**Hand-over after the visit: pallet inverter for a warehouse contractor**

The customer runs packing and storage halls for other firms and builds the lines itself. Goods arrive on one pallet and must leave on another; today this is done by hand. They want an in-line pallet changer that turns the load over, swaps the pallet and sets the load down again. They plan 12 a year. Their own fitters will erect, move and repair them, so wearing parts should be standard catalogue items.

- Payload: 1,500 kg.
- Pallets: wooden, block or stringer type, about 140 mm high; 1,219 x 1,219, 1,219 x 1,016 and 1,200 x 1,000 mm. The last figure lies across the line. We also supply the section that feeds the empties, which are at most 1,016 mm across the line.
- Loads: 1.0 to 2.1 m high with the pallet, 1,100 to 1,219 mm wide along the line. Some goods may stand on their heads, others may only lie on their backs.
- Rate: 35 loads an hour, two shifts, five days a week.
- Pallets enter and leave at 970 mm above the floor, in a straight line.
- Clear height under the hall's services: 5.1 m, also while turning.
- Mass: at most 5.5 t with the feeding section, for older floors.
- All-electric, no oil or compressed air. Supply is 400 V three-phase, 50 A. The cabinet and safety fence are theirs.
- A power cut at any angle must not release the load or a pallet.
- Emergency stops to ISO 13850 at both ends.
- Dry hall, 5 to 35 °C, with dust, splinters and stretch film.

We would build it as any special-machine maker does: machining, fabrication, sheet metal and painting, with suppliers for castings, forgings, gears, heat treatment, plating, mouldings, springs, drives and controls.

## Design

## What the load does to the machine

Upright, the load stands on the deck. At 90° it lies on a wall behind it. At 180° it stands on whatever holds its top: 1,500 kg x 9.81 = 14.7 kN. The old pallet then hangs above it and must not fall.

The worst turning moment comes from a low, deep load. With the tilt axis 2,130 mm up and 50 mm in front of the wall, a 1.0 m load on a 1,219 mm pallet has its centre 560 mm below and 560 mm in front of the axis: 14.7 kN x 0.79 m = 11.7 kN m.

## Keeping the lane open while turning

| Choice | Taken | Alternative, and why it loses |
|---|---|---|
| Turning frame | C-shaped cradle on rims and rollers | A trunnion on this axis stands in the lane. Moved 350 mm back, it clears, but the load's moment rises to 15.7 kN m |
| Tilt drive | Chain round each rim | One driven roller under each rim must pass 27 kN m / 1.92 m = 14 kN in all, with about 38 kN on the two. That needs friction of 0.37, or 0.19 with all four driven, too much to count on with steel on steel |
| Pallet swap | Two-seat shuttle that turns with the load | With one seat, the new pallet would have to be delivered upside down |
| Side grip | Fingers moving at 45° out of the wall | Fingers moving straight sideways always stand in the lane |

Both seats are filled upright. The cradle turns, the deck draws back 100 mm, the shuttle moves 1,450 mm, the deck closes and the cradle returns. For goods that may only lie down, the swap is made with the load on the wall.

## Rims, rollers and tilt torque

Each rim has a radius of 1,920 mm and spans 238°. It is nearly 8 m long, so it is rolled in two halves from 6 m bars. Four 250 mm flanged rollers stand 26° either side of the lowest point. Taking the whole machine's mass as an upper bound, each carries 6.95 t x 9.81 / (4 cos 26°) = 19 kN if they share equally.

The gearmotor gives 1,350 N m. Chain and sprocket multiply this by 1,933 / 96 = 20.1, so the cradle gets 27 kN m. The load takes 11.7; the rest covers the cradle's own imbalance and acceleration. One 95 kN chain could carry the whole 14 kN, and the drive's 28 kN peak 3.4 times over.

In torsion the 60 mm cross shaft sees 46 MPa on the 53 mm left under its keyway, and 92 at the drive's peak; bending at the sprockets and the keyways' notch have yet to be worked out. It is made in two halves, each in two bearings, so the gear coupling between them carries torque only.

## Holding the load: clamp, wall and fingers

The pad's underside travels from 900 to 2,370 mm above the raised deck. Two 50 x 20 ball screws move it. The motor's 26 N m, geared 3:1, gives about 2π x 78 x 0.9 / 0.02 = 22 kN; we rate it at 21. The load and an estimated 275 kg of carriage need 17.4 kN upside down. The screws are fixed below, so this force pulls them and cannot buckle them.

The nuts sit 925 mm behind the pad's centre. At 21 kN, rollers 510 mm apart in the masts take 21 x 925 / 510 = 38 kN, or 19 kN each. The drive's short peak of 28 kN raises this to 25 kN.

The finger pads stand 1,440 mm apart when open and 973 mm when closed. Open, the fingers lie behind the wall's face.

## Deck, shuttle and pallet locks

Cranks of 50 mm throw lift the deck from 970 to 1,070 mm. At both ends they stand on dead centre, so the weight asks no torque. In mid-stroke, an estimated 2.4 t needs 23.5 kN x 0.05 m = 1,180 N m of the 1,500 available. The crank rollers run in closed slots, which hold the deck upside down.

The shuttle moves only pallets, never the load. Its servo gives 68 N m / 37.5 mm = 1.8 kN at the rack. While a load crosses the lowered shuttle's overhanging end, landing posts support it.

An 8 kN lock pushes the loaded pallet against a fence; at a friction of 0.5 that takes 7.4 kN. The 0.5 is a guess and the margin under a tenth, so friction must be measured and the cylinder enlarged if it is higher. A hook bar closes on the other edge. Tongues reach over a block pallet's bottom boards, and spikes bite a stringer pallet.

Each seat conveyor pulls 150 N m / 66 mm = 2.3 kN. Rolling 1,500 kg at a resistance of 0.1 takes 1.5 kN.

## Materials and processes for twelve a year

No piece justifies tooling. Laser-cut plate and sawn sections are welded, and seats that need accuracy are machined afterwards.

| Pieces | Material | Process and what it asks |
|---|---|---|
| Side plates, cheeks, flanges | S355 | Laser cut; small and tapped holes drilled |
| Arms, beams, posts, masts | S355 | Sawn sections, mostly square cuts |
| Rims | S355, 170 x 20 | Rolled the easy way |
| Rail, carriage and nut seats | S355 | Stock left on, faced after welding; finger rail seats are faced loose |
| Deck yokes | Wear steel 450 HB | Laser cut, roller slots milled |
| Support rollers | 42CrMo4 | Turned, induction hardened, ground |
| Tilt and crank shafts | C45 | Bright bar, keyways milled, ground |
| Wall skins, clamp pad | Stainless 304 | Laser cut |
| Guard, cable trays | S355 | Laser cut and folded |
| Finger faces | NBR | Cut from sheet, bonded |

Bought: bearings, chains, profile rails, ball screws, belts, gearmotors, electric cylinders, sensors and enclosures. The shuttle's rack and pinion and the hard-chromed rods of locks and hooks are catalogue parts too, finished to fit: the rack is cut and drilled, the pinion bored and keyed, the rods cut and tapped.

## Cables that turn through 180°

A wide cable chain hangs between a floor post and an arm at the tilt axis, outside the lane while a load passes. Smaller chains serve the shuttle and clamp. The 400 V motors' cables run unbroken from the terminal box, whose two plug-in inlets meet the customer's cabinet.

## Building and servicing it

1. Anchor the base; fit rollers, cross shaft and gearmotor, and align the bearings on shims.
2. Weld the cradle and machine its seats. Run the clamp carriage up into the masts, then fit screws, fingers and wall.
3. Fit crankshafts and lift frame, crane the cradle onto its rollers, set the chain mesh and add the keepers that hold the rims down.
4. Add shuttle, front frames, cables and feeding conveyor.

An M24 bolt pins the cradle at rest while its drive is serviced. For a move the cradle hangs from its top beam; the hoist's room under 5.1 m is still to be checked.

## Check against the brief

- **Payload 1,500 kg:** drives sized for it; the welded frames' strength and fatigue must be calculated before release; to be tested, with the cradle's imbalance measured first.
- **Pallets:** met at 1,000 and 1,016 mm deep, missed for some at 1,219 mm; locks take 994 to 1,219 mm. At 1,219 mm the open lock's tongues leave only 15 mm, so such a pallet must be guided in closely. A pallet 1,219 mm deep needs bottom boards across the conveyor strands. Without them its front edge hangs free and the load can tip forward, so each seat conveyor must get short rows of idle rollers there, with gaps for the lock's brackets and the lock bar raised to pass above them; clearances and added mass have to be checked.
- **Empties to 1,016 mm:** met; the feeding section's outer chains are 880 mm apart, so such a pallet overlaps both.
- **Load height and width:** met, 0.9 to 2.37 m and 973 to 1,300 mm.
- **Lying on the back:** the cradle stops at any angle; to be tested with real goods.
- **35 an hour:** to be tested. Full strokes add up to about 59 s: locks 18, tilt 16, clamp 12 with the fingers moving meanwhile, shuttle 5, deck 5, hooks 3. The limit is 103 s, which leaves 44 s for conveying at 0.24 m/s and for ramps. At full force the two seats' locks draw 2 x 20 = 40 A, above the 24 V supply's 32 A breaker. Either they take turns, which costs 18 of those 44 s, or the supply must be enlarged. A much faster line would outrun this machine.
- **Two shifts:** about 140,000 changes a year; life to be tested.
- **970 mm level:** met, 1,070 - 100 = 970 mm, with feeding section and seats on one centre line.
- **5.1 m clear height:** met. The sensor post's foot swings highest, at 2,130 + 2,427 = 4,557 mm.
- **5.5 t:** at risk. With the feeding section but without cables, the parts add up to about 5.45 t. That leaves 50 kg for cables, idle rollers, raised lock bars and screw covers; whatever they weigh beyond it must be saved elsewhere. To be weighed.
- **All-electric, 50 A:** all-electric met. The tilt peaks at 45 A, so other large drives must wait; to be tested.
- **Power cut:** tilt, clamp and deck have brakes, locks and hooks have load brakes, and fingers lock themselves; to be tested at every angle.
- **Emergency stops:** two-channel stations 1,100 mm high at both ends; function to be validated.
- **Dust, splinters, film, 5 to 35 °C:** not shown. Roller and shaft bearings are sealed and enclosures IP65, but ball screws and chains lie open: the screws need covers and sealed end bearings, the chains regular cleaning, and bought parts' temperature limits need checking.
- **Standard wearing parts:** met for bearings, chains, belts and rails, and for rack, pinion and lock and hook rods, which are catalogue parts finished to fit; missed for support rollers, rims, masts, the conveyors' roller rails, tilt sprockets, yokes and finger faces, which are made to drawing. For these: will the customer accept spares made to our drawings?

Weak spots: the finger pads rub forward as they close at 45°; if trials show that this pulls cartons off the wall, the pads must be sprung. A tilt brake of 200 N m would put 200 x 20 = 4,000 N m on the cross shaft, above the drive's peak of about 2,700. The one fitted has 120 N m: 120 x 20 = 2,400 N m stays below that peak and still holds 1.8 times the rated 1,350. The cradle takes longer to stop with it, so hard stops need measuring.

The model that follows doesn't have the idle rollers, raised lock bars and screw covers yet; all must be in it before release.

design.py (build123d, millimetres) builds the pieces and their assembly, and ends with product, the parts list, where each made piece names the folder of its shop programs. Its other words: bodies: what moves as one, the first standing still; joins: how the copies of a body hold; joints: a tree, each at 0 in the pose drawn; stops: copies that meet at the end of a range; loops: pins that close a linkage; couples: gears, screws, belts and cables; springs: their two ends; cables: drawn only; order: each copy with the way it comes from, and how far; show: about six seconds of the product at work; stands: false if it is held, hung or bolted down; mounted: what a wall, door or bench holds; slings: cloth or cord fast to two bodies; yearly: how many are made in a year; spec: the ratings, loads, sizes and flows of such a product; drives: what moves each axis; tools: tool points with their payload; tolerances: datums, sizes and fits that matter, by piece. Part 1 of 6:

FILE: design.py
"""All-electric in-line pallet changer: a C-shaped cradle on rollers, with top clamp, side fingers and a two-seat pallet shuttle."""

import math

from build123d import *

# x runs along the wall, y into it, z up. The wall's face is y = 0. Sizes hold for the cradle at rest.
# Hollow sections are (width, height, wall); plates are (length, width, thickness).

X, Y, Z = Vector(1, 0, 0), Vector(0, 1, 0), Vector(0, 0, 1)
SIDES = (-1, 1)
LOW = (Align.CENTER, Align.CENTER, Align.MIN)
HIGH = (Align.CENTER, Align.CENTER, Align.MAX)

# ---- standard parts
GRUB, GRUB_AT = 6, 4  # M6 x 6 grub screws of bearing units and hollow shafts
FOLD_R, SHAFT_CHAMFER, AXLE_CHAMFER = 5, 1, 1.5
SHAFT_PLAY = 0.05  # tilt and crank shafts are ground so far under their hubs' bores
CLEAR = {4: 4.5, 6: 6.6, 8: 9, 10: 11, 12: 13.5, 16: 17.5, 20: 22, 24: 26}  # ISO 273 clearance holes
PITCH = {4: 0.7, 6: 1, 8: 1.25, 10: 1.5, 12: 1.75, 16: 2, 24: 3}
KEYS = {25: (8, 7, 4), 28: (8, 7, 4), 30: (8, 7, 4), 50: (14, 9, 5.5), 60: (18, 11, 7)}  # DIN 6885: width, height, depth in the shaft
RAIL_W, RAIL_H, RAIL_PITCH, RAIL_SINK = 34, 29, 80, 12  # profile rail, size 35
BLOCK_H, BLOCK_HOLES = 48, (62, 82)
SHORT_RAIL, FINGER_RAIL, LONG_RAIL, RAIL_END = 360, 520, 3350, 20
UCP212 = dict(bore=60, height=69.8, length=241, width=70, bolts=184, foot=25, ring=76, ring_length=66, dowels=[(s * 107, s * 23) for s in SIDES])
UCP210 = dict(bore=50, height=57.2, length=206, width=60, bolts=159, foot=21, ring=63, ring_length=54, dowels=[])
PILLOW_SLOT, SHIM = (23, 18), 3  # the slots tension the crank chain; shim packs are made up at assembly, from nothing to twice this
SLOT_WASHER, DOWEL, DOWEL_L = (35, 17, 5), 8, 45  # DIN 6340 and ISO 2338
FYTB_BOLTS, FYTB_HOLE, FYTB_FLANGE, FYTB_RING = 116.5, 11.5, 13, (40, 30, 2, 40)  # FYTB 30
TRACK_ROLLER_D, TRACK_ROLLER_W, TRACK_ROLLER_COLLAR, TRACK_STUD, TRACK_STUD_L, TRACK_SHANK = 52, 24, 2, 20, 41, 20  # NUKR52
SENSOR_THREAD, SENSOR_L, SENSOR_PLUG, SENSOR_GAP = 18, 70, 15, 12  # the gap is set by the thread; the range on steel is 20
EYE_BODY, EYE_HOLES = 20, 40  #, camera and inclination encoder: thickness, and spacing of their M4 screws
FINGER_CYLINDER = dict(closed=500, tube=44, rod=20)  # closed: from pin to pin; each end has a ball eye, so that the rod takes no side load
LOCK_CYLINDER = dict(closed=440, tube=50, rod=25)  # the hooks' has the same case
CYLINDER_EYE, EYE_BALL = (32, 12), (22.2, 15.8)  # ISO 12240-4, series K: ring and ball, each across and wide
CYLINDER_NECK, GEAR_CASE, CYLINDER_MOTOR_L = 40, (24, 74), 130  # the gear case lies between these, from the rear pin
PIN_D, PIN_L, PIN_THREAD = 12, 40, 16  # ISO 7379
FORK_GAP, FORK_T, FORK_R, FORK_REACH, FORK_FOOT, FORK_HOLE = 16, 12, 18, 23, 76, 12.2  # a fork's two lugs are welded on a dummy pin
BOX, BOX_HOLES, BOX_WALL, BOX_RIM, BOX_FLOOR = (400, 280, 120), (360, 240), 2, 12, 10
TERMINAL_BOX = (500, 400, BOX[2])  # room for the motor cables' bends
MODULE_HOLES, MODULE_EAR, MODULE_W, MODULE_DEPTH = 100, 4, 58, 45
STATION, STATION_HOLES = (68, 68, 53), 84  # emergency stop station

# ---- tilt axis and cradle
AXIS_Y, AXIS_Z = -50, 2130
TILT, TILT_RANGE = 3, 180
RIM_R, RIM_W, RIM_T, RIM_X, RIM_HALF = 1920, 170, 20, 1055, 119
PLATE_X, PLATE_T = 1075, 10  # inner face of the side plates
MOUTH_H, MOUTH_Y = 3000, 230
WINDOWS = {  # corners (y, z) from the axis
    "upper": [(510, 1330), (400, 640), (540, 515), (1150, 860), (1110, 1135), (750, 1395)],
    "small": [(1350, 930), (1310, 735), (1505, 660)],
    "middle": [(1330, 520), (825, 185), (750, 0), (1380, -250), (1560, -80), (1530, 380)],
    "lower": [(620, -415), (480, -530), (520, -1230), (750, -1300), (1200, -980), (1250, -710)]}
PANES = {  # each pane is screwed on at these corners
    "upper": [(490, 1350), (375, 630), (535, 485), (1545, 635), (1365, 965), (755, 1425)],
    "middle": [(1325, 550), (805, 205), (715, -15), (1385, -280), (1585, -90), (1555, 390)],
    "lower": [(618, -385), (455, -520), (497, -1250), (755, -1328), (1222, -995), (1277, -695)]}
PANE_T, PANE_LAP, PANE_HOLE = 4, 16, 8
CABLE_HOLE_D, CABLE_HOLE_Y = 170, 345
SHACKLE_HOLE_D, SHACKLE_HOLE_R = 30, 1850
LIFTING_LUG, LIFTING_LUG_AT = dict(reach=35, foot=(-65, 65), radius=30, hole=32, thickness=15), (130, -250)
ARM, ARM_BACK, ARM_FRONT = (120, 120, 6), 250, -1215
ARM_X, ARM_DZ = PLATE_X - ARM[0] / 2, (MOUTH_H + ARM[1]) / 2
FLANGE, FLANGE_HOLES = (200, 170, 15), (150, 120)
FRAME, FRAME_Y = (90, 90, 5), -1475  # top and bottom frames
FRAME_SIDE_L = ARM_FRONT - 2 * FLANGE[2] - FRAME_Y
CROSS_TUBE, DRIVE_TUBE_WALL, TOP_BEAM_HOLES = (150, 150, 5), 6, (-370, -120, 120, 370)
TOP_BEAM, CORNER_GUSSET = (*CROSS_TUBE[:2], 8), 150  # the top beam's wall bears the cradle on its lifting lug
SERVICE_BOLT, SERVICE_LUG, SERVICE_LUG_X, SERVICE_PARK_Z = (500, -1750), (100, 330, 25), 1150, 170  # pins the cradle at rest for work on its drive
TOP_BEAM_AT, CROSS_TUBES_AT = (-205, 3890), ((1650, AXIS_Z), (400, 570))  # the rear tubes
DRIVE_TUBE_Y, DRIVE_TUBE_Z, UPPER_TUBE_Z = 455, 1945, 3645
SENSOR_POST, SENSOR_POST_X, SENSOR_POST_Y, SENSOR_POST_TOP = (70, 70, 4), 0, -1835, 2220
CAMERA_Z, GAUGE_Z = 2120, 1500
POST_ARM, POST_GUSSET = (70, 90, 5), (180, 110, 10)
CABLE_ARM, CABLE_ARM_Y, CABLE_ARM_X = (100, 100, 4), 65, 1690
CHAIN_SHELF_T, CHAIN_START_Y = 10, 40
SIDE_BRACKET, SIDE_BRACKET_X, SIDE_BRACKET_Y, SIDE_BRACKET_Z = (60, 60, 3), 1260, 100, (1325, 1665)
EYE_ARM, EYE_ARM_L, EYE_ARM_Z = (50, 50, 4), 420, 1565

# ---- wall
SKIN_T, WALL_BOTTOM, WALL_TOP, WALL_HALF = 3, 1230, 3900, 1068
SLOT_IN, SLOT_OUT, SLOT_BOTTOM = 338, 452, 1950
WALL_POST = (100, 250, 5)
WALL_POST_X, WALL_POST_TOP = PLATE_X - WALL_POST[0] / 2, AXIS_Z + MOUTH_H / 2
HANGER_L, HANGER_Y, HANGER_Z = 170, 15, 3685
SKIN_NOTCH = (858, 3590)
MAST, MAST_X, MAST_TOP = (120, 50, 15), 505, 3960  # channel, its back at MAST_X
MAST_BACK, MAST_MID = SKIN_T + MAST[0], (WALL_BOTTOM + MAST_TOP) / 2
MAST_SCREW_X = MAST_X - MAST[1] / 2
MAST_TIE = (50, 50, 4)
RIB, RIB_X = (60, 120, 4), (-305, 0, 305)
SILL, SILL_Z, SILL_BOLTS = (2 * MAST_X, 120, 20), 1480, 50
HEAD_Z = MAST_TOP - ARM[1] / 2
SKIN_SCREWS = [1425 + 390 * k for k in range(7)]
SKIN_HOLE, SINK_D = 4.8, 9  # ISO 273 coarse, for ISO 10642 M4

# ---- side fingers: their rails stand at an angle to the wall, so that open fingers lie behind its face and a load can pass
FINGER_Z = [1420 + 312 * k for k in range(6)]
FINGER_WINDOW, FINGER_WINDOW_X = (330, 150), 725
FINGER, FINGER_X, FINGER_TIP = (80, 120, 3), 840, 4
FINGER_ANGLE, FINGER_TRAVEL = 45, 330  # they grip loads 975 to 1300 wide
FINGER_COS, FINGER_SIN, FINGER_SLOPE = (f(math.radians(FINGER_ANGLE)) for f in (math.cos, math.sin, math.tan))
FINGER_NOSE, FINGER_PAD, FINGER_VENT = (60, 120, 3), (140, 100, 20), 14
FINGER_RAIL_Z, FINGER_RAIL_AT, RAIL_BAR, RAIL_BAR_END, RAIL_TIE = (1290, 3110), -128, (20, 60), 210, (50, 20)
FINGER_SEAT, FINGER_SEAT_BOLTS, SEAT_SHIM = (512, 50, 20), (-200, 40, 200), 40  # a comb's two seats are set parallel on shims and in wide holes
CARRIER, CARRIER_Y = (FINGER_RAIL_Z[1] - FINGER_RAIL_Z[0] + 110, 120, 15), 300
FINGER_L = CARRIER_Y - FINGER_TIP
FINGER_CYLINDER_Z, FINGER_LUG_FOOT = 1790, (-22, 50)

# ---- top clamp
CLAMP_UP, CLAMP_DOWN, CLAMP_STOP_Y = 670, 800, 285
CLAMP_ARM, CLAMP_ARM_X, CLAMP_ARM_Z, CLAMP_FRONT = (80, 120, 4), 385, 2890, -1340
CLAMP_BEAM, CLAMP_BEAM_Y, CLAMP_BEAM_Z = (100, 200, 6), 180, 2910
CHEEK_X, CHEEK_T = CLAMP_ARM_X + CLAMP_ARM[0] / 2, 20
BRACE_Z, BRACE_FORK_Y, CHEEK_TOP = (3060, 3160), -700, 3290
CHEEK_FOOT, MAST_ROLLER_D, MAST_ROLLER_Z, MAST_STUD, MAST_PLAY = 2660, 89.6, (2720, 3230), 45, 0.6
PAD, PAD_Y, PAD_Z = (1060, 1190, 4), -620, 2770
PAD_NOTCH = (50, 220)  # way for the closed fingers
PAD_RIB, PAD_RIB_Y = (40, 40, 3), [PAD_Y + 383 * k for k in (-1.5, -0.5, 0.5, 1.5)]
PAD_BOSS, PAD_LUG, PAD_PIN_X, PAD_SENSOR_X = (50, 30, 20), (140, 50, 12), 290, 235
PAD_PIN_D, PAD_PIN_L, PAD_PIN_THREAD = 16, 60, 18
PAD_RIB_TOP = PAD_Z + PAD[2] + PAD_RIB[1]
PAD_LUG_TOP = PAD_RIB_TOP + PAD_BOSS[2] + PAD_PIN_L
PAD_FLOAT = CLAMP_ARM_Z - CLAMP_ARM[1] / 2 - PAD_RIB_TOP
SPRING_WIRE, SPRING_D, SPRING_COILS, SPRING_FREE, SPRING_L = 3, 24, 6, 58, PAD_PIN_L - PAD_LUG[2]
END_CAP_T, CAP_HOLES = 8, 60
EYE_STRAP, EYE_STRAP_Z, CLAMP_EYE_Z = (330, 60, 8), 2815, 2690
FRONT_STRIP = (660, 20, 6)
SCREW_X, SCREW_Y, SCREW_D, SCREW_LEAD, JOURNAL_D, SCREW_END_D = 220, 305, 50, 20, 40, 30
NUT_BODY, NUT_FLANGE, NUT_CIRCLE, NUT_SEAT = (75, 110), (110, 18), 93, (116, 1)  # both seats are faced after welding
SUPPORT_H, SUPPORT_FLANGE, SUPPORT_PILOT, SUPPORT_CIRCLE = 60, (120, 20), (70, 22), 98
SCREW_FLOAT, PLATE_HOLE = 6, 15.5  # the screws float in their upper bearings; both plates are set to the nuts before their bolts are tightened
DRIVE_PLATE_T, DRIVE_PAD, DRIVE_PAD_X, DRIVE_PAD_HOLES = 20, (40, 120, 20), (-300, -110, 110, 300), 80
DRIVE_PLATE_TOP, TOP_PLATE_Z = DRIVE_TUBE_Z - CROSS_TUBE[1] / 2 - DRIVE_PAD[2], UPPER_TUBE_Z + CROSS_TUBE[1] / 2 + DRIVE_PAD[2]
NUT_PLATE_TOP = CLAMP_BEAM_Z + CLAMP_BEAM[1] / 2 + DRIVE_PLATE_T
SCREW_SHOULDER = DRIVE_PLATE_TOP + SUPPORT_H
SCREW_L = TOP_PLATE_Z + DRIVE_PLATE_T - SUPPORT_PILOT[1] - SCREW_SHOULDER
BELT_PITCH, BELT_W, BELT_TEETH, BELT_Z, MOTOR_TEETH, SCREW_TEETH = 8, 30, 160, (1785, 1745), 24, 72  # HTD 1280-8M-30
BELT_RUNS, BELT_STEP = BELT_PITCH * (BELT_TEETH - (MOTOR_TEETH + SCREW_TEETH) / 2), BELT_PITCH * (SCREW_TEETH - MOTOR_TEETH) / math.tau
BELT_SPAN = (BELT_RUNS + math.sqrt(BELT_RUNS ** 2 - 8 * BELT_STEP ** 2)) / 4
CLAMP_MOTOR_Y, CLAMP_MOTOR_Z = SCREW_Y + math.sqrt(BELT_SPAN ** 2 - SCREW_X ** 2), DRIVE_PLATE_TOP - DRIVE_PLATE_T
MOTOR_PILOT, MOTOR_CIRCLE, MOTOR_SHAFT = 110, 130, 28  # IEC 112 B14
MOTOR_PLATE, MOTOR_PLATE_HOLES, MOTOR_WINDOW, MOTOR_SLIDE = (286, 190, 12), (240, 110), 195, 16  # slides to tension the belts
CLAMP_KEY_Z, CLAMP_KEY_L = 1755, 80

# ---- base and tilt drive
BASE_BEAM, BASE_X, BASE_L, BASE_TIE = (200, 100, 6), 1120, 3000, (200, 100, 4)
BASE_TOP, BASE_OUT, BASE_TIE_DY = BASE_BEAM[1], BASE_X + BASE_BEAM[0] / 2, 1180
STRINGER, STRINGER_X = (120, 60, 4), 160  # they carry the bearings beside the tilt shaft's coupling
ANCHOR_LUG, ANCHOR_DY, ANCHOR_HOLES = (240, 100, 20), 1360, 160
REST_POST, REST_POST_X, REST_DY = (80, 80, 5), 1075, 1340
REST_CAP, BUFFER_X, BUFFER_D, BUFFER_H, BUFFER_GAP, END_SENSOR_DY = (150, 170, 15), 1025, 80, 40, 3, 75
REST_CAP_TOP = AXIS_Z - ARM_DZ - FRAME[1] / 2 - BUFFER_GAP - BUFFER_H
APRON, APRON_POST_X = (2 * BASE_X - BASE_BEAM[0], 300, 3), (-750, -250, 250, 750)
ROLLER_D, ROLLER_FLANGE_D, ROLLER_W, ROLLER_TREAD, ROLLER_BORE, ROLLER_ANGLE = 250, 290, 110, 80, 98, 26
FLANGE_PLAY, KEEPER_GAP, MESH_GAP = 1.5, 2.5, 1.5  # the flanges are shimmed to the rims; keepers and sprockets leave room for the rims' run-out
ROLLER_X = RIM_X + RIM_W / 2 + FLANGE_PLAY - ROLLER_TREAD
ROLLER_DY, ROLLER_Z = (RIM_R + ROLLER_D / 2) * math.sin(math.radians(ROLLER_ANGLE)), AXIS_Z - (RIM_R + ROLLER_D / 2) * math.cos(math.radians(ROLLER_ANGLE))
BEARING_BORE, BEARING_D, BEARING_W = 60, 110, 34  # BS2-2212-2RS
BEARING_SEAT = BEARING_D - 0.04  # P7: the outer ring turns under the load
RELIEF_W, RELIEF_DEPTH = 4, 1
SPACER_D, SPACER_W, ROLLER_CHEEK_T, AXLE_L, AXLE_BOLTS = 72, 10, 20, 174, 30
KEEPER_X, KEEPER_T, KEEPER_BOLTS = ROLLER_X + ROLLER_W + SPACER_W + ROLLER_CHEEK_T, 15, ((-40, -70), (40, -70))
KEEPER_REACH, KEEPER_BOSS = ROLLER_D / 2 + RIM_T + TRACK_ROLLER_D / 2 + KEEPER_GAP, (48, 65)
TILT_PITCH, TILT_ROLLER, TILT_PLATE, TILT_INNER, TILT_CHAIN_W, TILT_PIN = 31.75, 19.05, 26, 19.6, 36, (10.19, 43.2)  # ISO 606 20B-1
TILT_CHAIN_X, TILT_CHAIN_R, TILT_TEETH = 995, RIM_R + TILT_PLATE / 2, 19
TILT_PITCH_R = TILT_TEETH * TILT_PITCH / math.tau
TILT_SPROCKET, TOOTH_RELIEF = dict(tip=214, width=15, hub=100, length=100), (8, 2)  # narrow teeth with relieved sides follow the cradle's float
BEARING_PAD, BEARING_SHIM = (260, 90, 20), 5  # the shims set the mesh and bring the four bearings in line; each is then dowelled
TILT_SHAFT_D, TILT_SHAFT_Z = UCP212["bore"], BASE_TOP + BEARING_PAD[2] + BEARING_SHIM + UCP212["height"]
MESH_CENTRES = TILT_CHAIN_R + TILT_PITCH_R + MESH_GAP
MESH_ANGLE = math.degrees(math.acos((AXIS_Z - TILT_SHAFT_Z) / MESH_CENTRES))
TILT_SHAFT_Y = AXIS_Y - MESH_CENTRES * math.sin(math.radians(MESH_ANGLE))
LINK_ANGLE = math.degrees(TILT_PITCH / TILT_CHAIN_R)
LINKS_BEFORE, LINKS_AFTER, CHAIN_TAIL = 7, 192, 270  # either side of the roller that is in mesh
CHAIN_ANCHOR, CHAIN_ANCHOR_ANGLE = (45, 25, 40), 6  # so far beyond the chain's end, its nuts stand clear of the rim for a socket
CHAIN_GUIDE, CHAIN_GUIDE_ANGLES = (40, 6, 10), range(10, 161, 30)  # low enough to pass under the chain's rivet heads
TILT_SHAFT_L = (1170, 1490)  # near and far half, each in two bearings: the longest bar that is milled is 2440
COUPLING_HUB, COUPLING_SLEEVE, COUPLING_GAP, COUPLING_KEY_X, COUPLING_SCREW_X = (90, 210), (135, 120), 6, 55, 85
TILT_KEY_X, TILT_KEY_L = TILT_CHAIN_X + (TILT_SPROCKET["width"] - TILT_SPROCKET["length"]) / 2, 90
TILT_GEARBOX_X, TILT_GEARBOX_KEY_L, TILT_TORQUE_EYE, TAPPED_PAD = 1360, 160, (330, -135), (120, 70, 25)
GUARD, GUARD_TOP, GUARD_BOLT_DY = (2000, 485, 30, 3), 510, 800

# ---- cable chains: (width, height, pitch), and the way as straights and (radius, angle) bends
BIG_CHAIN, BIG_CHAIN_X = (130, 70, 80), -1765
BIG_CHAIN_WAY = [80, (130, -80), 600, (215, 153), 460, (130, -160), 1080]
SMALL_CHAIN, SMALL_CHAIN_X = (66, 30, 40), -900
SMALL_CHAIN_WAY = [985, (75, 180), 260]
CLAMP_CHAIN_X, CLAMP_CHAIN_Z, CLAMP_CHAIN_WAY = -370, 2845, [457, (48, 180), 392]  # of the small size
CLAMP_CHAIN_PAD, CLAMP_TROUGH = (80, 40, 20), (UPPER_TUBE_Z - DRIVE_TUBE_Z, 84, 30, 4)
CHAIN_FLOOR, CHAIN_BOLTS, CHAIN_PAD = 5, 30, (80, 60, 12)
CABLE_POST, CABLE_POST_TOP, BASE_BOX_Z = (120, 80, 4), 1700, 310
BOX_PLATE_T, CRADLE_BOX_X, CRADLE_BOX_Z = 8, -580, 1985
BUTTON_POSTS, BUTTON_POST_L, BUTTON_Z = ((-4500, -1300), (2700, 900)), 1200, 1100  # one at each end of the line

# ---- release: crank shafts and lift frame
DECK_Y, DECK_Z, LIFT = -540, 1070, 100
CRANK_PITCH, CRANK_TEETH, CRANK_SPAN = 25.4, 20, 18 * 25.4  # ISO 606 16B-1
CRANK_Y = (DECK_Y - CRANK_SPAN / 2, DECK_Y + CRANK_SPAN / 2)
LOWER_BEAM, LOWER_BEAM_TOP, PEDESTAL = (120, 80, 5), AXIS_Z - ARM_DZ - ARM[1] / 2, (220, 60, 50)
JACK_LUG, JACK_HOLE, JACK_L, JACK_Z = (50, 70, 15), 21, 40, LOWER_BEAM_TOP + PEDESTAL[2] + 11  # jack bolts at both ends of a crank bearing's foot tension the chain and keep it so
CRANK_SHAFT_D, CRANK_Z = UCP210["bore"], LOWER_BEAM_TOP + PEDESTAL[2] + UCP210["height"]
CRANK_BEARING_X, CRANK_X, CRANK_T, CRANK_HUB_D, CRANK_SPROCKET_X = 783, 818, 42, 90, 670
CRANK_SHRINK = 0.07  # the cranks are shrunk on at 250 C and carry 1350 N m by friction; their keys set the phase
RELEASE_X, RELEASE_GEARBOX_W = -640, 180  # next to a bearing, which takes its reaction
RELEASE_KEY_L, CRANK_KEY_L, CRANK_SPROCKET_W, CRANK_HUB, TAPER_BUSH_D = 180, 40, 16, (110, 37), 86
YOKE_X, YOKE_T, YOKE_L, YOKE_Z, YOKE_SLOT = CRANK_X + CRANK_T + TRACK_ROLLER_COLLAR, 25, 1100, (617, 724), 52.2
GUIDE_PAD, GUIDE_RAIL_Z, GUIDE_BLOCK_Z = (380, 70, 20 - SHIM), 565, 670
LIFT_TUBE, LIFT_TUBE_DY, LIFT_TUBE_Z = (80, 80, 4), 500, 665
LIFT_TUBE_TOP = LIFT_TUBE_Z + LIFT_TUBE[1] / 2
BLOCK_PAD, BLOCK_X = (120, 110, 20), YOKE_X + YOKE_T / 2
LIFT_TAB, LIFT_TAB_X, LIFT_TAB_Z = (250, 50, 10), -400, 467

# ---- shuttle
SEAT_PITCH, SHUTTLE_X, SHUTTLE_L = 1450, -725, 3360
SHUTTLE_BEAM, SHUTTLE_DY, RAIL_STRIP = (60, 100, 5), 380, (LONG_RAIL // 2, 40, 10)
DECK_LUG = (60, 40, 20)
DECK_BOLT_DY = SHUTTLE_DY - (SHUTTLE_BEAM[0] + DECK_LUG[1]) / 2
RAIL_SEAT_Z = YOKE_Z[1] + BLOCK_PAD[2] + BLOCK_H
SHUTTLE_BEAM_Z = RAIL_SEAT_Z + RAIL_STRIP[2] + SHUTTLE_BEAM[1] / 2
MODULE, RACK_TEETH, PINION_TEETH, RACK_BAR, BACKLASH = 3, 170, 25, 30, 0.2
RACK_L, RACK_BOLTS, RACK_BOLT_Z = RACK_TEETH * math.pi * MODULE, [200 * k for k in (-3.5, -2.5, -1.5, -0.5, 0.5, 1.5, 2.5, 3.5)], 16
RACK_STRIP, RACK_HOLE = (round(RACK_L), RACK_BAR, 12), 11  # the rack is set to the pinion in its wide holes
RACK_X, RACK_Y = -77 * math.pi * MODULE, DECK_Y + SHUTTLE_DY + (SHUTTLE_BEAM[0] + RACK_BAR) / 2 + RACK_STRIP[2]
RACK_Z = RAIL_SEAT_Z + RAIL_STRIP[2] + MODULE  # pitch line
PINION_Z, PINION_HUB, PINION_BORE = RACK_Z - MODULE * PINION_TEETH / 2, (50, 16), 25
SERVO_PLATE, SERVO_FACE_Y, SERVO_PILOT, SERVO_HOLES = (150, 130, 15), DECK_Y + LIFT_TUBE_DY - 8, 80, 96
OUTRIGGER, OUTRIGGER_Z, RAIL_ARM = (40, 40, 3), 830, (40, 20)
SHUTTLE_BOX_X, SHUTTLE_BOX_Y, SHUTTLE_BOX_Z = -1260, -1350, 930
TRAY, TRAY_X, TRAY_Y, TRAY_ARM_X = (1250, 80, 30, 3), -725, -1410, (-820, -200)
TRAY_TAIL_L, TROUGH_L, TROUGH_ARM_X = 550, 850, (-2250, -1700)  # the chain lies in the tray upright, and in the trough upside down
TRAY_Z = LIFT_TUBE_TOP + OUTRIGGER[1]
# Past either end of its stroke the shuttle meets two buffers after 3, and trips a sensor; its end stops would meet the steel carriage pads after 20, short of the carriages.
END_STOP_W, END_STOP_T, END_STOP_WING, END_STOP_Z = 56, 20, (185, 60), (YOKE_Z[1] + BLOCK_PAD[2] - 6, SHUTTLE_BEAM_Z + SHUTTLE_BEAM[1] / 2 - 2)
BUFFER_PLATE, BUFFER_PLATE_Z, SHUTTLE_BUFFER_DY, SHUTTLE_BUFFER_Z = (125, 102, 25), 749, 100, 762  # inward from a girder
OVERRUN_SENSOR_DY, OVERRUN_GAP = 162, 22
LANDING_X = SHUTTLE_X + SEAT_PITCH + (SHUTTLE_L + END_STOP_T) / 2  # on either side the lowered shuttle's overhanging end rests on two bolts while a load crosses it
LANDING_Z, LANDING_BOLT_OUT = END_STOP_Z[0] - LIFT - 0.5, 30

# ---- chain conveyors: x toward the drive end, z from the top of the chains
CONVEYOR_PITCH, CONVEYOR_ROLLER, CONVEYOR_PLATE, CONVEYOR_TEETH = 15.875, 10.16, 14.7, 26  # ISO 606 10B-1
CONVEYOR_HALF, CONVEYOR_DX = 50 * CONVEYOR_PITCH, 875
CONVEYOR_SHAFT_D, CONVEYOR_SHAFT_Z = 30, -CONVEYOR_PITCH / 2 / math.sin(math.pi / CONVEYOR_TEETH) - CONVEYOR_PLATE / 2
STRAND_Y, STRAND_GAP, STRAND_PLATE, STRAND_TOP = (-440, 0, 440), 48, (1750, 136), -12
INNER_PLATE_T, OUTER_PLATE_T, TAKE_UP = 6, 12, 16  # the idler's bearings slide so far
STRAND_OUT, STRAND_BOTTOM = STRAND_Y[2] + STRAND_GAP / 2 + OUTER_PLATE_T, STRAND_TOP - STRAND_PLATE[1]
SEAT_X = SEAT_PITCH / 2 - CONVEYOR_DX
CHAIN_WINDOW, CHAIN_WINDOW_AT = 64, (625, -65)
TRACK, CROSS_BAR = (1430, STRAND_GAP, 8), (2 * STRAND_OUT + 16, 80, 20)
WEB_DX = 38  # from the lock's and the hook's cylinders
CROSS_BAR_X = (-640, SEAT_X + WEB_DX + CROSS_BAR[1] / 2, 380)
DECK_WEB = (STRAND_Y[2] - STRAND_GAP - 2 * INNER_PLATE_T, 134, 12)  # carries a cylinder's force from strand to strand
ROLLER_RAIL, ROLLER_RAIL_TOP = (TRACK[0], 8, 8), -(CONVEYOR_PLATE + CONVEYOR_ROLLER) / 2  # the chain's rollers roll on it
SHAFT_END, WORM_OUT, WORM_EYE, WORM_BOSS, SPROCKET_KEY_L, WORM_KEY_L = 520, 125, (-122, 35), 72, 25, 70
LINE_X, LINE_Z, LINE_BEAM_L, LINE_LEG, LINE_LEG_X, LINE_FOOT = -3390, DECK_Z - LIFT, 1500, (120, 60, 4), (-600, 350), (160, 160, 20)
LINE_BEAM_Z = STRAND_BOTTOM - CROSS_BAR[2] - SHUTTLE_BEAM[1] / 2
LINE_BRACE, LINE_BRACE_Z, LINE_BRACE_HOLE = (2 * SHUTTLE_DY - LINE_LEG[1], 240, 3), 655, (70, 120, 35)  # its hole, off the middle by these
LINE_RAIL_L, LINE_RAIL_X, LINE_RAIL_Z, LINE_RAIL_OUT = 1350, -125, -40, 120
SIDE_RAIL, SIDE_RAIL_BOLTS, RAIL_GUSSET = (40, 30, 2), 650, (100, 90, 6)
END_COVER, END_COVER_X, END_COVER_HOLES = (200, 80, 3), 750, 80
LINE_GUIDE_Y = -15  # pallets arrive this far clear of the seats' fences

# ---- pallet locks: the jaws push a pallet of 1000 to 1219 against the fence, flush with the wall; the hooks then close on its rear edge
# Tongues reach over a block pallet's bottom boards and spikes bite a stringer pallet, so that either hangs by form when the cradle is upside down.
# Both cylinders have load brakes: at a stop or without power, locks and hooks stay where they are.
PALLET = (1219, 1016, 140)  # 48 x 40 in
FENCE, FENCE_Y, FENCE_Z = (1000, 50, 6), -1, 1045
FENCE_FLARE, FENCE_ANGLE, FENCE_BEND_R = 150, 13, 40
SEAT_EYE_X, SEAT_EYE_Y, SEAT_EYE_Z, EYE_TAB = 485, 70, 1130, (120, 50, 6)
LOCK_Y, LOCK_Z, LOCK_DX = FENCE_Y - PALLET[1], 1005, 400
LOCK_SHUT, LOCK_OPEN = 22, 253  # from where the jaws touch the pallet drawn
LOCK_BAR, LOCK_BAR_Z, BRACKET_FOOT, LOCK_BRACKET_T = (1100, 60, 25), 1074, (-50, 50), 25
LOCK_JAW, LOCK_JAW_X = (300, 70, 10), 290
LOCK_JAW_Z = LOCK_BAR_Z + (LOCK_BAR[2] + LOCK_JAW[1]) / 2
LOCK_TONGUE, LOCK_TONGUE_X, LOCK_TONGUE_Z = (120, 35, 8), 335, 1098
SPIKE_DX, SPIKE_Z, SPIKE_THREAD = 128, 1135, 10  # either side of a jaw's middle
LOCK_ROD, LOCK_BUSH, LOCK_BUSH_PRESS, LOCK_WASHER = (40, 760), (44, 53, 16, 2), 0.06, (37, 21, 3)
LOCK_ROD_Y = DECK_Y - STRAND_OUT - LOCK_SHUT - 5  # its front end
HOOK_BAR, HOOK_DX, HOOK_SHUT, HOOK_OPEN, HOOK_BRACKET_T = (800, 20, 40), 250, 10, 45, 20
HOOK_BAR_Z, HOOK_BACK = LOCK_TONGUE_Z + HOOK_BAR[2] / 2, FENCE_Y + HOOK_BAR[1]
HOOK_ROD, HOOK_BUSH = (30, 600), (34, 42, 16, 2)
ANCHOR_PAD, ANCHOR_PAD_Z, PULL_W = (100, 120, 15), 990, 34  # the cylinders are pinned to the middle strand
ANCHOR_PAD_DY = STRAND_GAP / 2 + INNER_PLATE_T
REAR_PIN_DY = ANCHOR_PAD_DY + ANCHOR_PAD[2] + FORK_REACH
LOCK_PIN_Y, HOOK_PIN_Y = (DECK_Y + e * (REAR_PIN_DY + LOCK_CYLINDER["closed"] + shut) for e, shut in zip(SIDES, (LOCK_SHUT, HOOK_SHUT)))
CYLINDER_HOLE, CYLINDER_DROP, CYLINDER_SWING, PIN_WAY = 58, 20, 16, 26  # a cylinder goes in from below, nose first, and swings up into its fork

# ---- pallets and load
PALLET_Y, LINE_PALLET_X, LINE_PALLET_Y = FENCE_Y - PALLET[1] / 2, -3490, LINE_GUIDE_Y - 3 - PALLET[1] / 2
LOAD, LOAD_BACK = (1120, 820, 1190), FENCE_Y


# ======== shapes that many pieces start from

def tube(section, length, mitred=(0, 0)):
    """A hollow section along x. mitred: the slope of each end's cut, along x for a step along y."""
    width, height, wall = section
    with BuildPart() as part:
        with BuildSketch(Plane.YZ):
            RectangleRounded(width, height, 2 * wall)
            RectangleRounded(width - 2 * wall, height - 2 * wall, wall, mode=Mode.SUBTRACT)
        extrude(amount=length / 2 + width * any(mitred), both=True)
        for end, slope in zip(SIDES, mitred) if any(mitred) else ():
            split(bisect_by=Plane((end * length / 2, 0, 0), z_dir=(-end, end * slope, 0)))
    return part.part


def folded(length, reach, height, t):
    """Sheet along x with one fold: it lies on z = 0 toward -y, and its upright's face is y = 0."""
    with BuildPart() as part:
        with BuildSketch(Plane.YZ):
            with BuildLine():
                FilletPolyline((-reach, 0), (t, 0), (t, height), radius=t + FOLD_R)
                FilletPolyline((0, height), (0, t), (-reach, t), radius=FOLD_R)
                Line((t, height), (0, height))
                Line((-reach, t), (-reach, 0))
            make_face()
        extrude(amount=length / 2, both=True)
    return part.part


def channel(size, holes=()):
    """Sheet along x with two folds: its floor lies on z = 0."""
    length, width, height, t = size
    with BuildPart() as part:
        with BuildSketch(Plane.YZ):
            with Locations((0, height)):
                RectangleRounded(width, 2 * height, t + FOLD_R)
                RectangleRounded(width - 2 * t, 2 * height - 2 * t, FOLD_R, mode=Mode.SUBTRACT)
                Rectangle(width, height, align=(Align.CENTER, Align.MIN), mode=Mode.SUBTRACT)
        extrude(amount=length / 2, both=True)
        with Locations(*[(*p, t) for p in holes]):
            Hole(CLEAR[8] / 2)
    return part.part


def gusset(length, height, thickness):
    with BuildPart() as part:
        with BuildSketch():
            Polygon((0, 0), (length, 0), (length, 10), (10, height), (0, height), align=None)
        extrude(amount=thickness)
    return part.part


def plate(size, holes=(), corner=3):
    """A rectangle with round corners, standing on z = 0. holes: (diameter, [(x, y), ...])."""
    length, width, thickness = size
    with BuildPart() as part:
        with BuildSketch():
            RectangleRounded(length, width, corner) if corner else Rectangle(length, width)
            for d, points in holes:
                with Locations(*points):
                    Circle(d / 2, mode=Mode.SUBTRACT)
        extrude(amount=thickness)
    return part.part


def lug(reach, foot, radius, hole, thickness):
    """The origin lies in its hole. Its foot lies so far along +y, between two values of x."""
    with BuildPart() as part:
        with BuildSketch():
            with BuildLine():
                Polyline((radius, 0), (foot[1], reach), (foot[0], reach), (-radius, 0))
                ThreePointArc((-radius, 0), (0, -radius), (radius, 0))
            make_face()
            Circle(hole / 2, mode=Mode.SUBTRACT)
        extrude(amount=thickness, dir=Z)
    return part.part


def slotted(part, length, width, points, rotation=0):
    with BuildPart() as piece:
        add(part)
        with BuildSketch(), Locations(*points):
            SlotCenterToCenter(length, width, rotation=rotation)
        extrude(amount=part.bounding_box().max.Z, mode=Mode.SUBTRACT)
    return piece.part


def grid(dx, dy, x=0, y=0):
    return [(x + i * dx / 2, y + j * dy / 2) for i in SIDES for j in SIDES]


def polar(radius, angle, x=0, y=0):
    return (x + radius * math.cos(math.radians(angle)), y + radius * math.sin(math.radians(angle)))


def ring_of(circle, count, x=0, y=0):
    return [polar(circle / 2, (k + 0.5) * 360 / count, x, y) for k in range(count)]


def facing(normal, *points):
    """Planes from which a hole is sunk against the normal."""
    return [Plane(point, z_dir=normal) for point in points]


def rail_holes(length):
    gaps = (length - 2 * RAIL_END) // RAIL_PITCH
    return [(k - gaps / 2) * RAIL_PITCH for k in range(gaps + 1)]


def turned(profile):
    """A body of revolution about z, from (radius, z) corners."""
    with BuildPart() as part:
        with BuildSketch(Plane.XZ):
            Polygon(*profile, align=None)
        revolve(axis=Axis.Z)
    return part.part


def sleeve(outer, bore, length, lead=0.5):
    """A ring on z = 0 with a lead-in at both ends of its bore."""
    r = bore / 2
    return turned([(r + lead, 0), (outer / 2, 0), (outer / 2, length), (r + lead, length), (r, length - lead), (r, lead)])


def keyed_bore(bore, low, high, under=0):
    """What is cut out of a hub: the bore with its lead-ins, so far under size, and a DIN 6885 keyway toward +y."""
    width, height, depth = KEYS[bore]
    r = (bore - under) / 2
    with BuildPart() as part:
        add(turned([(0, low), (r + 1, low), (r, low + 1), (r, high - 1), (r + 1, high), (0, high)]))
        with Locations((0, 0, low)):
            Box(width, bore / 2 - depth + height + 0.3, high - low, align=(Align.CENTER, Align.MIN, Align.MIN))
    return part.part


def round_bar(d, start, end):
    with BuildPart() as bar:
        with BuildSketch(Plane.YZ.offset(start)):
            Circle(d / 2)
        extrude(amount=end - start)
        chamfer(bar.edges().filter_by(GeomType.CIRCLE), SHAFT_CHAMFER)
    return bar.part


def keyed_shaft(d, start, end, keyways, play=0):
    """Bright bar along x with keyways (middle, length) on top."""
    width, _, depth = KEYS[d]
    with BuildPart() as part:
        add(round_bar(d - play, start, end))
        with BuildSketch(Plane.XY.offset(d / 2 - depth)):
            for middle, length in keyways:
                with Locations((middle, 0)):
                    SlotOverall(length, width)
        extrude(amount=depth, mode=Mode.SUBTRACT)
    return part.part


def chain_way(way, step=None):
    """Points (x, y, heading) along a cable chain: at its end, or at even steps."""
    lengths = [abs(math.radians(leg[1])) * leg[0] if isinstance(leg, tuple) else leg for leg in way]
    count = round(sum(lengths) / step) if step else 1
    points = []
    for k in range(count + 1):
        x, y, heading, left = 0, 0, 0, sum(lengths) * k / count
        for leg, length in zip(way, lengths):
            run = min(left, length)
            left -= run
            turn = leg[1] * run / length if isinstance(leg, tuple) else 0
            x, y = polar(2 * leg[0] * math.sin(math.radians(abs(turn)) / 2) if turn else run, heading + turn / 2, x, y)
            heading += turn
        points.append((x, y, heading))
    return points if step else points[-1]


POSE = Pos(0, AXIS_Y, AXIS_Z) * Rot(-TILT, 0, 0) * Pos(0, -AXIS_Y, -AXIS_Z)
BIG_CHAIN_START = Vector(BIG_CHAIN_X, CHAIN_START_Y, AXIS_Z + (BIG_CHAIN[1] - CABLE_ARM[1]) / 2)
BIG_CHAIN_END = (POSE * Pos(BIG_CHAIN_START + Vector(0, *chain_way(BIG_CHAIN_WAY)[:2]))).position
CABLE_POST_Y = BIG_CHAIN_END.Y - (BIG_CHAIN[1] + CABLE_POST[1]) / 2 - CHAIN_PAD[2]


# ======== base

def make_base_beam():
    return tube(BASE_BEAM, BASE_L)


def make_base_tie():
    return tube(BASE_TIE, 2 * BASE_X - BASE_BEAM[0])


def make_base_stringer():
    return tube(STRINGER, BASE_TIE_DY - BASE_TIE[0])


BASE_SPUR_L = -BIG_CHAIN_X - BASE_OUT + 100


def make_base_spur():
    return tube(BASE_BEAM, BASE_SPUR_L)


def make_beam_cap():
    return plate((BASE_BEAM[0] - 6, BASE_BEAM[1] - 6, 4), corner=9)


def make_anchor_lug():
    return plate(ANCHOR_LUG, [(CLEAR[20], [(s * ANCHOR_HOLES / 2, 0) for s in SIDES])])


REST_POST_L = REST_CAP_TOP - REST_CAP[2] - BASE_TOP


def make_rest_post():
    return tube(REST_POST, REST_POST_L)


REST_CAP_X, REST_CAP_Y = (BUFFER_X + REST_POST_X) / 2, 25


def make_rest_cap():
    x = BUFFER_X - REST_CAP_X
    return plate(REST_CAP, [(12, [(x, -REST_CAP_Y)]), (SENSOR_THREAD, [(x, END_SENSOR_DY - REST_CAP_Y)])], corner=10)


def make_apron():
    return plate(APRON)


def make_apron_post():
    return tube(REST_POST, APRON[1])


GUARD_HOLES = [(s * GUARD_BOLT_DY, BASE_TOP / 2 - GUARD_TOP) for s in SIDES]


def make_side_guard():
    with BuildPart() as guard:
        add(folded(*GUARD))
        with Locations(*GUARD_HOLES):
            Hole(CLEAR[16] / 2)
    return guard.part


def make_roller_cheek():
    with BuildPart() as cheek:
        with BuildSketch():
            with BuildLine():
                Polyline(polar(75, 12), (120, BASE_TOP - ROLLER_Z), (-120, BASE_TOP - ROLLER_Z), polar(75, 168))
                ThreePointArc(polar(75, 168), (0, 75), polar(75, 12))
            make_face()
            Circle(BEARING_BORE / 2 + 0.15, mode=Mode.SUBTRACT)
            with Locations(Rot(0, 0, ROLLER_ANGLE)), Locations(*KEEPER_BOLTS):
                Circle(12 / 2, mode=Mode.SUBTRACT)
        extrude(amount=ROLLER_CHEEK_T)
    return cheek.part


ROLLER_PROFILE = [  # (radius, z): the tread with its grinding relief, then the flange, and back through both bearing seats
    (BEARING_SEAT / 2 + 1, 0), (ROLLER_D / 2 - 2, 0), (ROLLER_D / 2, 2), (ROLLER_D / 2, ROLLER_TREAD - RELIEF_W),
    (ROLLER_D / 2 - RELIEF_DEPTH, ROLLER_TREAD - RELIEF_W), (ROLLER_D / 2 - RELIEF_DEPTH, ROLLER_TREAD), (ROLLER_FLANGE_D / 2 - 2, ROLLER_TREAD),
    (ROLLER_FLANGE_D / 2, ROLLER_TREAD + 2), (ROLLER_FLANGE_D / 2, ROLLER_W - 2), (ROLLER_FLANGE_D / 2 - 2, ROLLER_W), (BEARING_SEAT / 2 + 1, ROLLER_W),
    (BEARING_SEAT / 2, ROLLER_W - 1), (BEARING_SEAT / 2, ROLLER_W - BEARING_W), (ROLLER_BORE / 2, ROLLER_W - BEARING_W), (ROLLER_BORE / 2, BEARING_W),
    (BEARING_SEAT / 2, BEARING_W), (BEARING_SEAT / 2, 1)]


def make_support_roller():
    return turned(ROLLER_PROFILE)


AXLE_D = BEARING_BORE - 0.02


def make_roller_axle():
    with BuildPart() as axle:
        Cylinder(AXLE_D / 2, AXLE_L, align=LOW)
        chamfer(axle.edges().filter_by(GeomType.CIRCLE), AXLE_CHAMFER)
        with Locations(*[(s * AXLE_BOLTS / 2, 0, AXLE_L) for s in SIDES]):
            Hole(10 / 2, 20)
    return axle.part


SPACER_BORE, SPACER_RING_W, SPACER_TUBE_L = BEARING_BORE + 0.5, SPACER_W - SHIM - 0.2, ROLLER_W - 2 * BEARING_W


def make_spacer_ring():
    return sleeve(SPACER_D, SPACER_BORE, SPACER_RING_W)


def make_spacer_tube():
    return sleeve(SPACER_D, SPACER_BORE, SPACER_TUBE_L)


def make_keeper_plate():
    """Locks the roller's axle, and carries the track roller that keeps the rim down."""
    with BuildPart() as keeper:
        with BuildSketch():
            Polygon((-65, -95), (65, -95), (65, 0), (40, KEEPER_REACH + 40), (-40, KEEPER_REACH + 40), (-65, 0), align=None)
            fillet(vertices(), 20)
            with Locations(*KEEPER_BOLTS):
                Circle(CLEAR[12] / 2, mode=Mode.SUBTRACT)
            with GridLocations(AXLE_BOLTS, 1, 2, 1):
                Circle(CLEAR[10] / 2, mode=Mode.SUBTRACT)
        extrude(amount=KEEPER_T)
    return keeper.part


def make_keeper_boss():
    with BuildPart() as boss:
        with BuildSketch(Plane.YZ):
            Circle(KEEPER_BOSS[0] / 2)
        extrude(amount=KEEPER_BOSS[1] / 2, both=True)
        with Locations(*facing(X, (KEEPER_BOSS[1] / 2, 0, 0))):
            Hole(TRACK_STUD / 2, TRACK_STUD_L + 3)
    return boss.part


def make_bearing_pad():
    return plate(BEARING_PAD, [(16, [(s * UCP212["bolts"] / 2, 0) for s in SIDES]), (DOWEL, UCP212["dowels"])])


def make_tapped_pad():
    return plate(TAPPED_PAD, [(16, [(0, 0)])])


def make_service_lug():
    middle = BASE_TOP + SERVICE_LUG[1] / 2
    return plate(SERVICE_LUG, [(24, [(0, z - middle) for z in (AXIS_Z + SERVICE_BOLT[1], SERVICE_PARK_Z)])])


TILT_KEYS = [(COUPLING_KEY_X, TILT_KEY_L), (TILT_KEY_X, TILT_KEY_L)]
NEAR_TILT_SHAFT = (TILT_SHAFT_D, COUPLING_GAP / 2, TILT_SHAFT_L[0], TILT_KEYS)
FAR_TILT_SHAFT = (TILT_SHAFT_D, COUPLING_GAP / 2, TILT_SHAFT_L[1], [*TILT_KEYS, (TILT_GEARBOX_X, TILT_GEARBOX_KEY_L)])


def make_near_tilt_shaft():
    return keyed_shaft(*NEAR_TILT_SHAFT, SHAFT_PLAY)


def make_far_tilt_shaft():
    return keyed_shaft(*FAR_TILT_SHAFT, SHAFT_PLAY)


def tooth_gap():
    """Half a gap of the tilt sprocket, about +x: the seat's floor, where the seat ends, and the flank's middle and tip."""
    seat, tip = TILT_ROLLER / 2 + 0.4, TILT_SPROCKET["tip"] / 2
    return (TILT_PITCH_R - seat, 0), (TILT_PITCH_R - 1, math.sqrt(seat ** 2 - 1)), polar(tip - 5.5, 6.9), polar(tip, 8.5)


TILT_SET_SCREW_Z = 22


def make_tilt_sprocket():
    tip, width, hub, length = TILT_SPROCKET.values()
    (floor, seat, flank, top), (high, deep) = tooth_gap(), TOOTH_RELIEF
    below = lambda p: (p[0], -p[1])
    with BuildPart() as sprocket:
        add(turned([(0, 0), (hub / 2, 0), (hub / 2, length - width), (tip / 2 - high, length - width), (tip / 2, length - width + deep),
                    (tip / 2, length - deep), (tip / 2 - high, length), (0, length)]))
        with BuildSketch(mode=Mode.PRIVATE) as gap:
            with BuildLine():
                ThreePointArc(seat, floor, below(seat))
                ThreePointArc(below(seat), below(flank), below(top))
                Polyline(below(top), (tip / 2 + 2, -top[1]), (tip / 2 + 2, top[1]), top)
                ThreePointArc(top, flank, seat)
            make_face()
        with BuildSketch(Plane.XY.offset(length)):
            with Locations(Rot(0, 0, 90)), PolarLocations(0, TILT_TEETH):
                add(gap.sketch)
        extrude(amount=-width, mode=Mode.SUBTRACT)
        add(keyed_bore(TILT_SHAFT_D, 0, length), mode=Mode.SUBTRACT)
        with Locations(*facing(X, (hub / 2, 0, TILT_SET_SCREW_Z))):
            Hole(8 / 2, hub / 2)
    return sprocket.part


CABLE_POST_L, CABLE_POST_MID = CABLE_POST_TOP - BASE_TOP, (CABLE_POST_TOP + BASE_TOP) / 2
CHAIN_FOOT_Z = BIG_CHAIN_END.Z + BIG_CHAIN[2] / 2


def make_cable_post():
    return tube(CABLE_POST, CABLE_POST_L)


def make_chain_pad():
    return plate(CHAIN_PAD, [(8, [(s * CHAIN_BOLTS / 2, 0) for s in SIDES])])


def make_box_plate():
    return plate((*BOX[:2], BOX_PLATE_T), [(8, grid(*BOX_HOLES))], corner=6)


def make_button_post():
    with BuildPart() as post:
        add(tube(SENSOR_POST, BUTTON_POST_L))
        with Locations(*[(BUTTON_Z - LINE_FOOT[2] - BUTTON_POST_L / 2 + s * STATION_HOLES / 2, 0, SENSOR_POST[1] / 2) for s in SIDES]):
            Hole(4 / 2, SENSOR_POST[2])
    return post.part

# ======== cradle

def make_side_plate():
    radius, mouth = RIM_R - RIM_T, MOUTH_Y - AXIS_Y
    end = polar(radius, RIM_HALF)
    with BuildPart() as side:
        with BuildSketch():
            with BuildLine():
                ThreePointArc(end, (radius, 0), (end[0], -end[1]))
                Polyline((end[0], -end[1]), (end[0], -MOUTH_H / 2), (mouth, -MOUTH_H / 2), (mouth, MOUTH_H / 2), (end[0], MOUTH_H / 2), end)
            make_face()
            fillet(vertices().group_by(Axis.X)[-1], 20)
            with Locations((CABLE_HOLE_Y - AXIS_Y, 0)):
                Circle(CABLE_HOLE_D / 2, mode=Mode.SUBTRACT)
            with Locations(*[corner for corners in PANES.values() for corner in corners]):
                Circle(6 / 2, mode=Mode.SUBTRACT)
            with Locations(SERVICE_BOLT):
                Circle(CLEAR[24] / 2, mode=Mode.SUBTRACT)
            with Locations((SHACKLE_HOLE_R, 0)):
                Circle(SHACKLE_HOLE_D / 2, mode=Mode.SUBTRACT)
        extrude(amount=PLATE_T)
        with BuildSketch():
            for corners in WINDOWS.values():
                Polygon(*corners, align=None)
            fillet(vertices(), 8)
        extrude(amount=PLATE_T, dir=Z, mode=Mode.SUBTRACT)
    return side.part


def make_rim():  # half a rim: a bar is 6 m long
    with BuildPart() as rim:
        with BuildSketch(Plane.XZ):
            with Locations((RIM_R - RIM_T / 2, 0)):
                Rectangle(RIM_T, RIM_W)
        revolve(axis=Axis.Z, revolution_arc=RIM_HALF)
    return rim.part


def pane(corners):
    with BuildPart() as part:
        with BuildSketch():
            Polygon(*corners, align=None)
            offset(amount=PANE_LAP)
            with Locations(*corners):
                Circle(PANE_HOLE / 2, mode=Mode.SUBTRACT)
        extrude(amount=PANE_T, dir=Z)
    return part.part


def make_upper_pane():
    return pane(PANES["upper"])


def make_middle_pane():
    return pane(PANES["middle"])


def make_lower_pane():
    return pane(PANES["lower"])


CHAIN_STUD_R = TILT_CHAIN_R + 1
ANCHOR_FOOT = polar(RIM_R, CHAIN_ANCHOR_ANGLE, -CHAIN_STUD_R)  # below the stud's axis, and along it


def make_chain_anchor():
    """Stands along x on its bevelled foot."""
    length, thick, wide = CHAIN_ANCHOR
    lean = thick / 2 * math.tan(math.radians(CHAIN_ANCHOR_ANGLE))
    with BuildPart() as anchor:
        with BuildSketch():
            Polygon((lean - length / 2, -thick / 2), (length / 2, -thick / 2), (length / 2, thick / 2), (-lean - length / 2, thick / 2), align=None)
        extrude(amount=wide / 2, both=True)
        with Locations(*facing(Y, (-ANCHOR_FOOT[0] - length / 2, thick / 2, 0))):
            Hole(CLEAR[16] / 2)
    return anchor.part


def make_chain_guide():
    with BuildPart() as guide:
        Box(*CHAIN_GUIDE)
    return guide.part


def make_corner_gusset():
    """Rounds the corner between wall post and upper arm, which is its origin."""
    size, back = CORNER_GUSSET, MOUTH_Y - SKIN_T
    with BuildPart() as corner:
        with BuildSketch():
            Polygon((-size, 0), (-size, -10), (-10, -10), (-10, -size), (back, -size), (back, -25), (back - 25, 0), align=None)
            fillet(vertices().sort_by_distance((-10, -10))[0], size - 20)
        extrude(amount=PLATE_T, dir=Z)
    return corner.part


def make_cradle_arm():
    return tube(ARM, ARM_BACK - ARM_FRONT)


def make_arm_flange():
    return plate(FLANGE, [(12, grid(*FLANGE_HOLES))], corner=10)


def make_frame_flange():
    return plate(FLANGE, [(CLEAR[12], grid(*FLANGE_HOLES))], corner=10)


FRAME_SIDE_MITRES, FRAME_BAR_MITRES = (0, 1), (-1, 1)


def make_frame_side():
    return tube(FRAME, FRAME_SIDE_L, FRAME_SIDE_MITRES)


def make_frame_bar():
    return tube(FRAME, 2 * ARM_X, FRAME_BAR_MITRES)


POST_ARM_L = FRAME_Y - FRAME[0] / 2 - SENSOR_POST_Y - SENSOR_POST[1] / 2
SENSOR_POST_FOOT = AXIS_Z - ARM_DZ - FRAME[1] / 2
SENSOR_POST_MID = (SENSOR_POST_TOP + SENSOR_POST_FOOT) / 2


def make_post_arm():
    return tube(POST_ARM, POST_ARM_L)


def make_sensor_post():
    with BuildPart() as post:
        add(tube(SENSOR_POST, SENSOR_POST_TOP - SENSOR_POST_FOOT))
        with Locations(*[(z - SENSOR_POST_MID + s * EYE_HOLES / 2, 0, SENSOR_POST[1] / 2) for z in (CAMERA_Z, GAUGE_Z) for s in SIDES]):
            Hole(4 / 2, SENSOR_POST[2])
    return post.part


def make_post_cap():
    return plate((SENSOR_POST[0] - 4, SENSOR_POST[1] - 4, 4), corner=6)


def make_post_gusset():
    return gusset(*POST_GUSSET)


def make_cross_tube():
    return tube(CROSS_TUBE, 2 * PLATE_X)


def make_top_beam():
    with BuildPart() as beam:
        add(tube(TOP_BEAM, 2 * PLATE_X))
        with Locations(*facing(-Y, *[(x, -TOP_BEAM[0] / 2, 0) for x in TOP_BEAM_HOLES])):
            Hole(CLEAR[16] / 2, TOP_BEAM[2])
    return beam.part


def make_lifting_lug():
    return lug(**LIFTING_LUG)


DRIVE_TUBE, TILT_ENCODER_X = (*CROSS_TUBE[:2], DRIVE_TUBE_WALL), 700


def make_drive_pad():
    return plate(DRIVE_PAD, [(12, [(0, s * DRIVE_PAD_HOLES / 2) for s in SIDES])])


def make_drive_tube():
    with BuildPart() as part:
        add(tube(DRIVE_TUBE, 2 * PLATE_X))
        with Locations(*facing(Y, *[(TILT_ENCODER_X + s * EYE_HOLES / 2, CROSS_TUBE[0] / 2, 0) for s in SIDES])):
            Hole(4 / 2, DRIVE_TUBE_WALL)
    return part.part


def make_head_tube():
    with BuildPart() as part:
        add(tube(ARM, 2 * PLATE_X))
        with Locations(*facing(-Y, *[(x, -ARM[0] / 2, 0) for x in RIB_X])):
            Hole(6 / 2, ARM[2])
    return part.part


WALL_POST_MID = (WALL_BOTTOM + WALL_POST_TOP) / 2
POST_SCREWS = [WALL_POST_MID + 440 * k for k in (-2.5, -1.5, -0.5, 0.5, 1.5, 2.5)]


def make_wall_post():
    with BuildPart() as post:
        add(tube(WALL_POST, WALL_POST_TOP - WALL_BOTTOM))
        with Locations(*[(z - WALL_POST_MID, 0, WALL_POST[1] / 2) for z in POST_SCREWS]):
            Hole(4 / 2, WALL_POST[2])
    return post.part


def make_wall_hanger():
    return tube(FRAME, HANGER_L)


def make_hanger_cap():
    return plate((FRAME[0] - 5, FRAME[1] - 5, 4), corner=8)


def mast(side):
    width, height, wall = MAST
    with BuildPart() as channel:
        with BuildSketch(Plane.YZ):
            Rectangle(width, height, align=(Align.CENTER, Align.MIN))
            with Locations((0, wall)):
                Rectangle(width - 2 * wall, height, align=(Align.CENTER, Align.MIN), mode=Mode.SUBTRACT)
        extrude(amount=(MAST_TOP - WALL_BOTTOM) / 2, both=True)
        with Locations(*facing(-Y * side, *[(z - MAST_MID, -side * width / 2, height / 2) for z in SKIN_SCREWS])):
            Hole(4 / 2, 9)
        with Locations(*facing(Y * side, *[(SILL_Z - MAST_MID + s * SILL_BOLTS / 2, side * width / 2, height - 18) for s in SIDES])):
            Hole(12 / 2, wall)
    return channel.part


def make_left_mast():
    return mast(-1)


def make_right_mast():
    return mast(1)


MAST_TIE_L = DRIVE_TUBE_Y - CROSS_TUBE[0] / 2 - MAST_BACK


def make_mast_tie():
    return tube(MAST_TIE, MAST_TIE_L)


RAIL_BAR_FACE = CARRIER[2] + BLOCK_H + FINGER_SEAT[2] + SHIM  # behind the carrier's face
RAIL_BAR_BACK = RAIL_BAR_FACE + RAIL_BAR[0] / 2  # its middle
RAIL_BAR_L = RAIL_BAR_END - (MAST_X - FINGER_X + RAIL_BAR_BACK * FINGER_SIN) / FINGER_COS
RAIL_BAR_ALONG = RAIL_BAR_END - RAIL_BAR_L / 2  # and along the rail from it


def make_rail_bar():
    """Reaches back from the mast at the fingers' angle."""
    thick, high = RAIL_BAR
    with BuildPart() as bar:
        with BuildSketch():
            Polygon(*[(i * RAIL_BAR_L / 2 + (i < 0) * j * thick / 2 * FINGER_SLOPE, j * thick / 2) for i, j in ((-1, -1), (1, -1), (1, 1), (-1, 1))], align=None)
        extrude(amount=high / 2, both=True)
        with Locations(*facing(-Y, *[(x + FINGER_RAIL_AT - RAIL_BAR_ALONG, -thick / 2, 0) for x in FINGER_SEAT_BOLTS])):
            Hole(PLATE_HOLE / 2)
    return bar.part


def make_finger_rail_seat():
    return plate(FINGER_SEAT, [(8, [(x, 0) for x in rail_holes(FINGER_RAIL)]), (12, [(x, 0) for x in FINGER_SEAT_BOLTS])], corner=0)
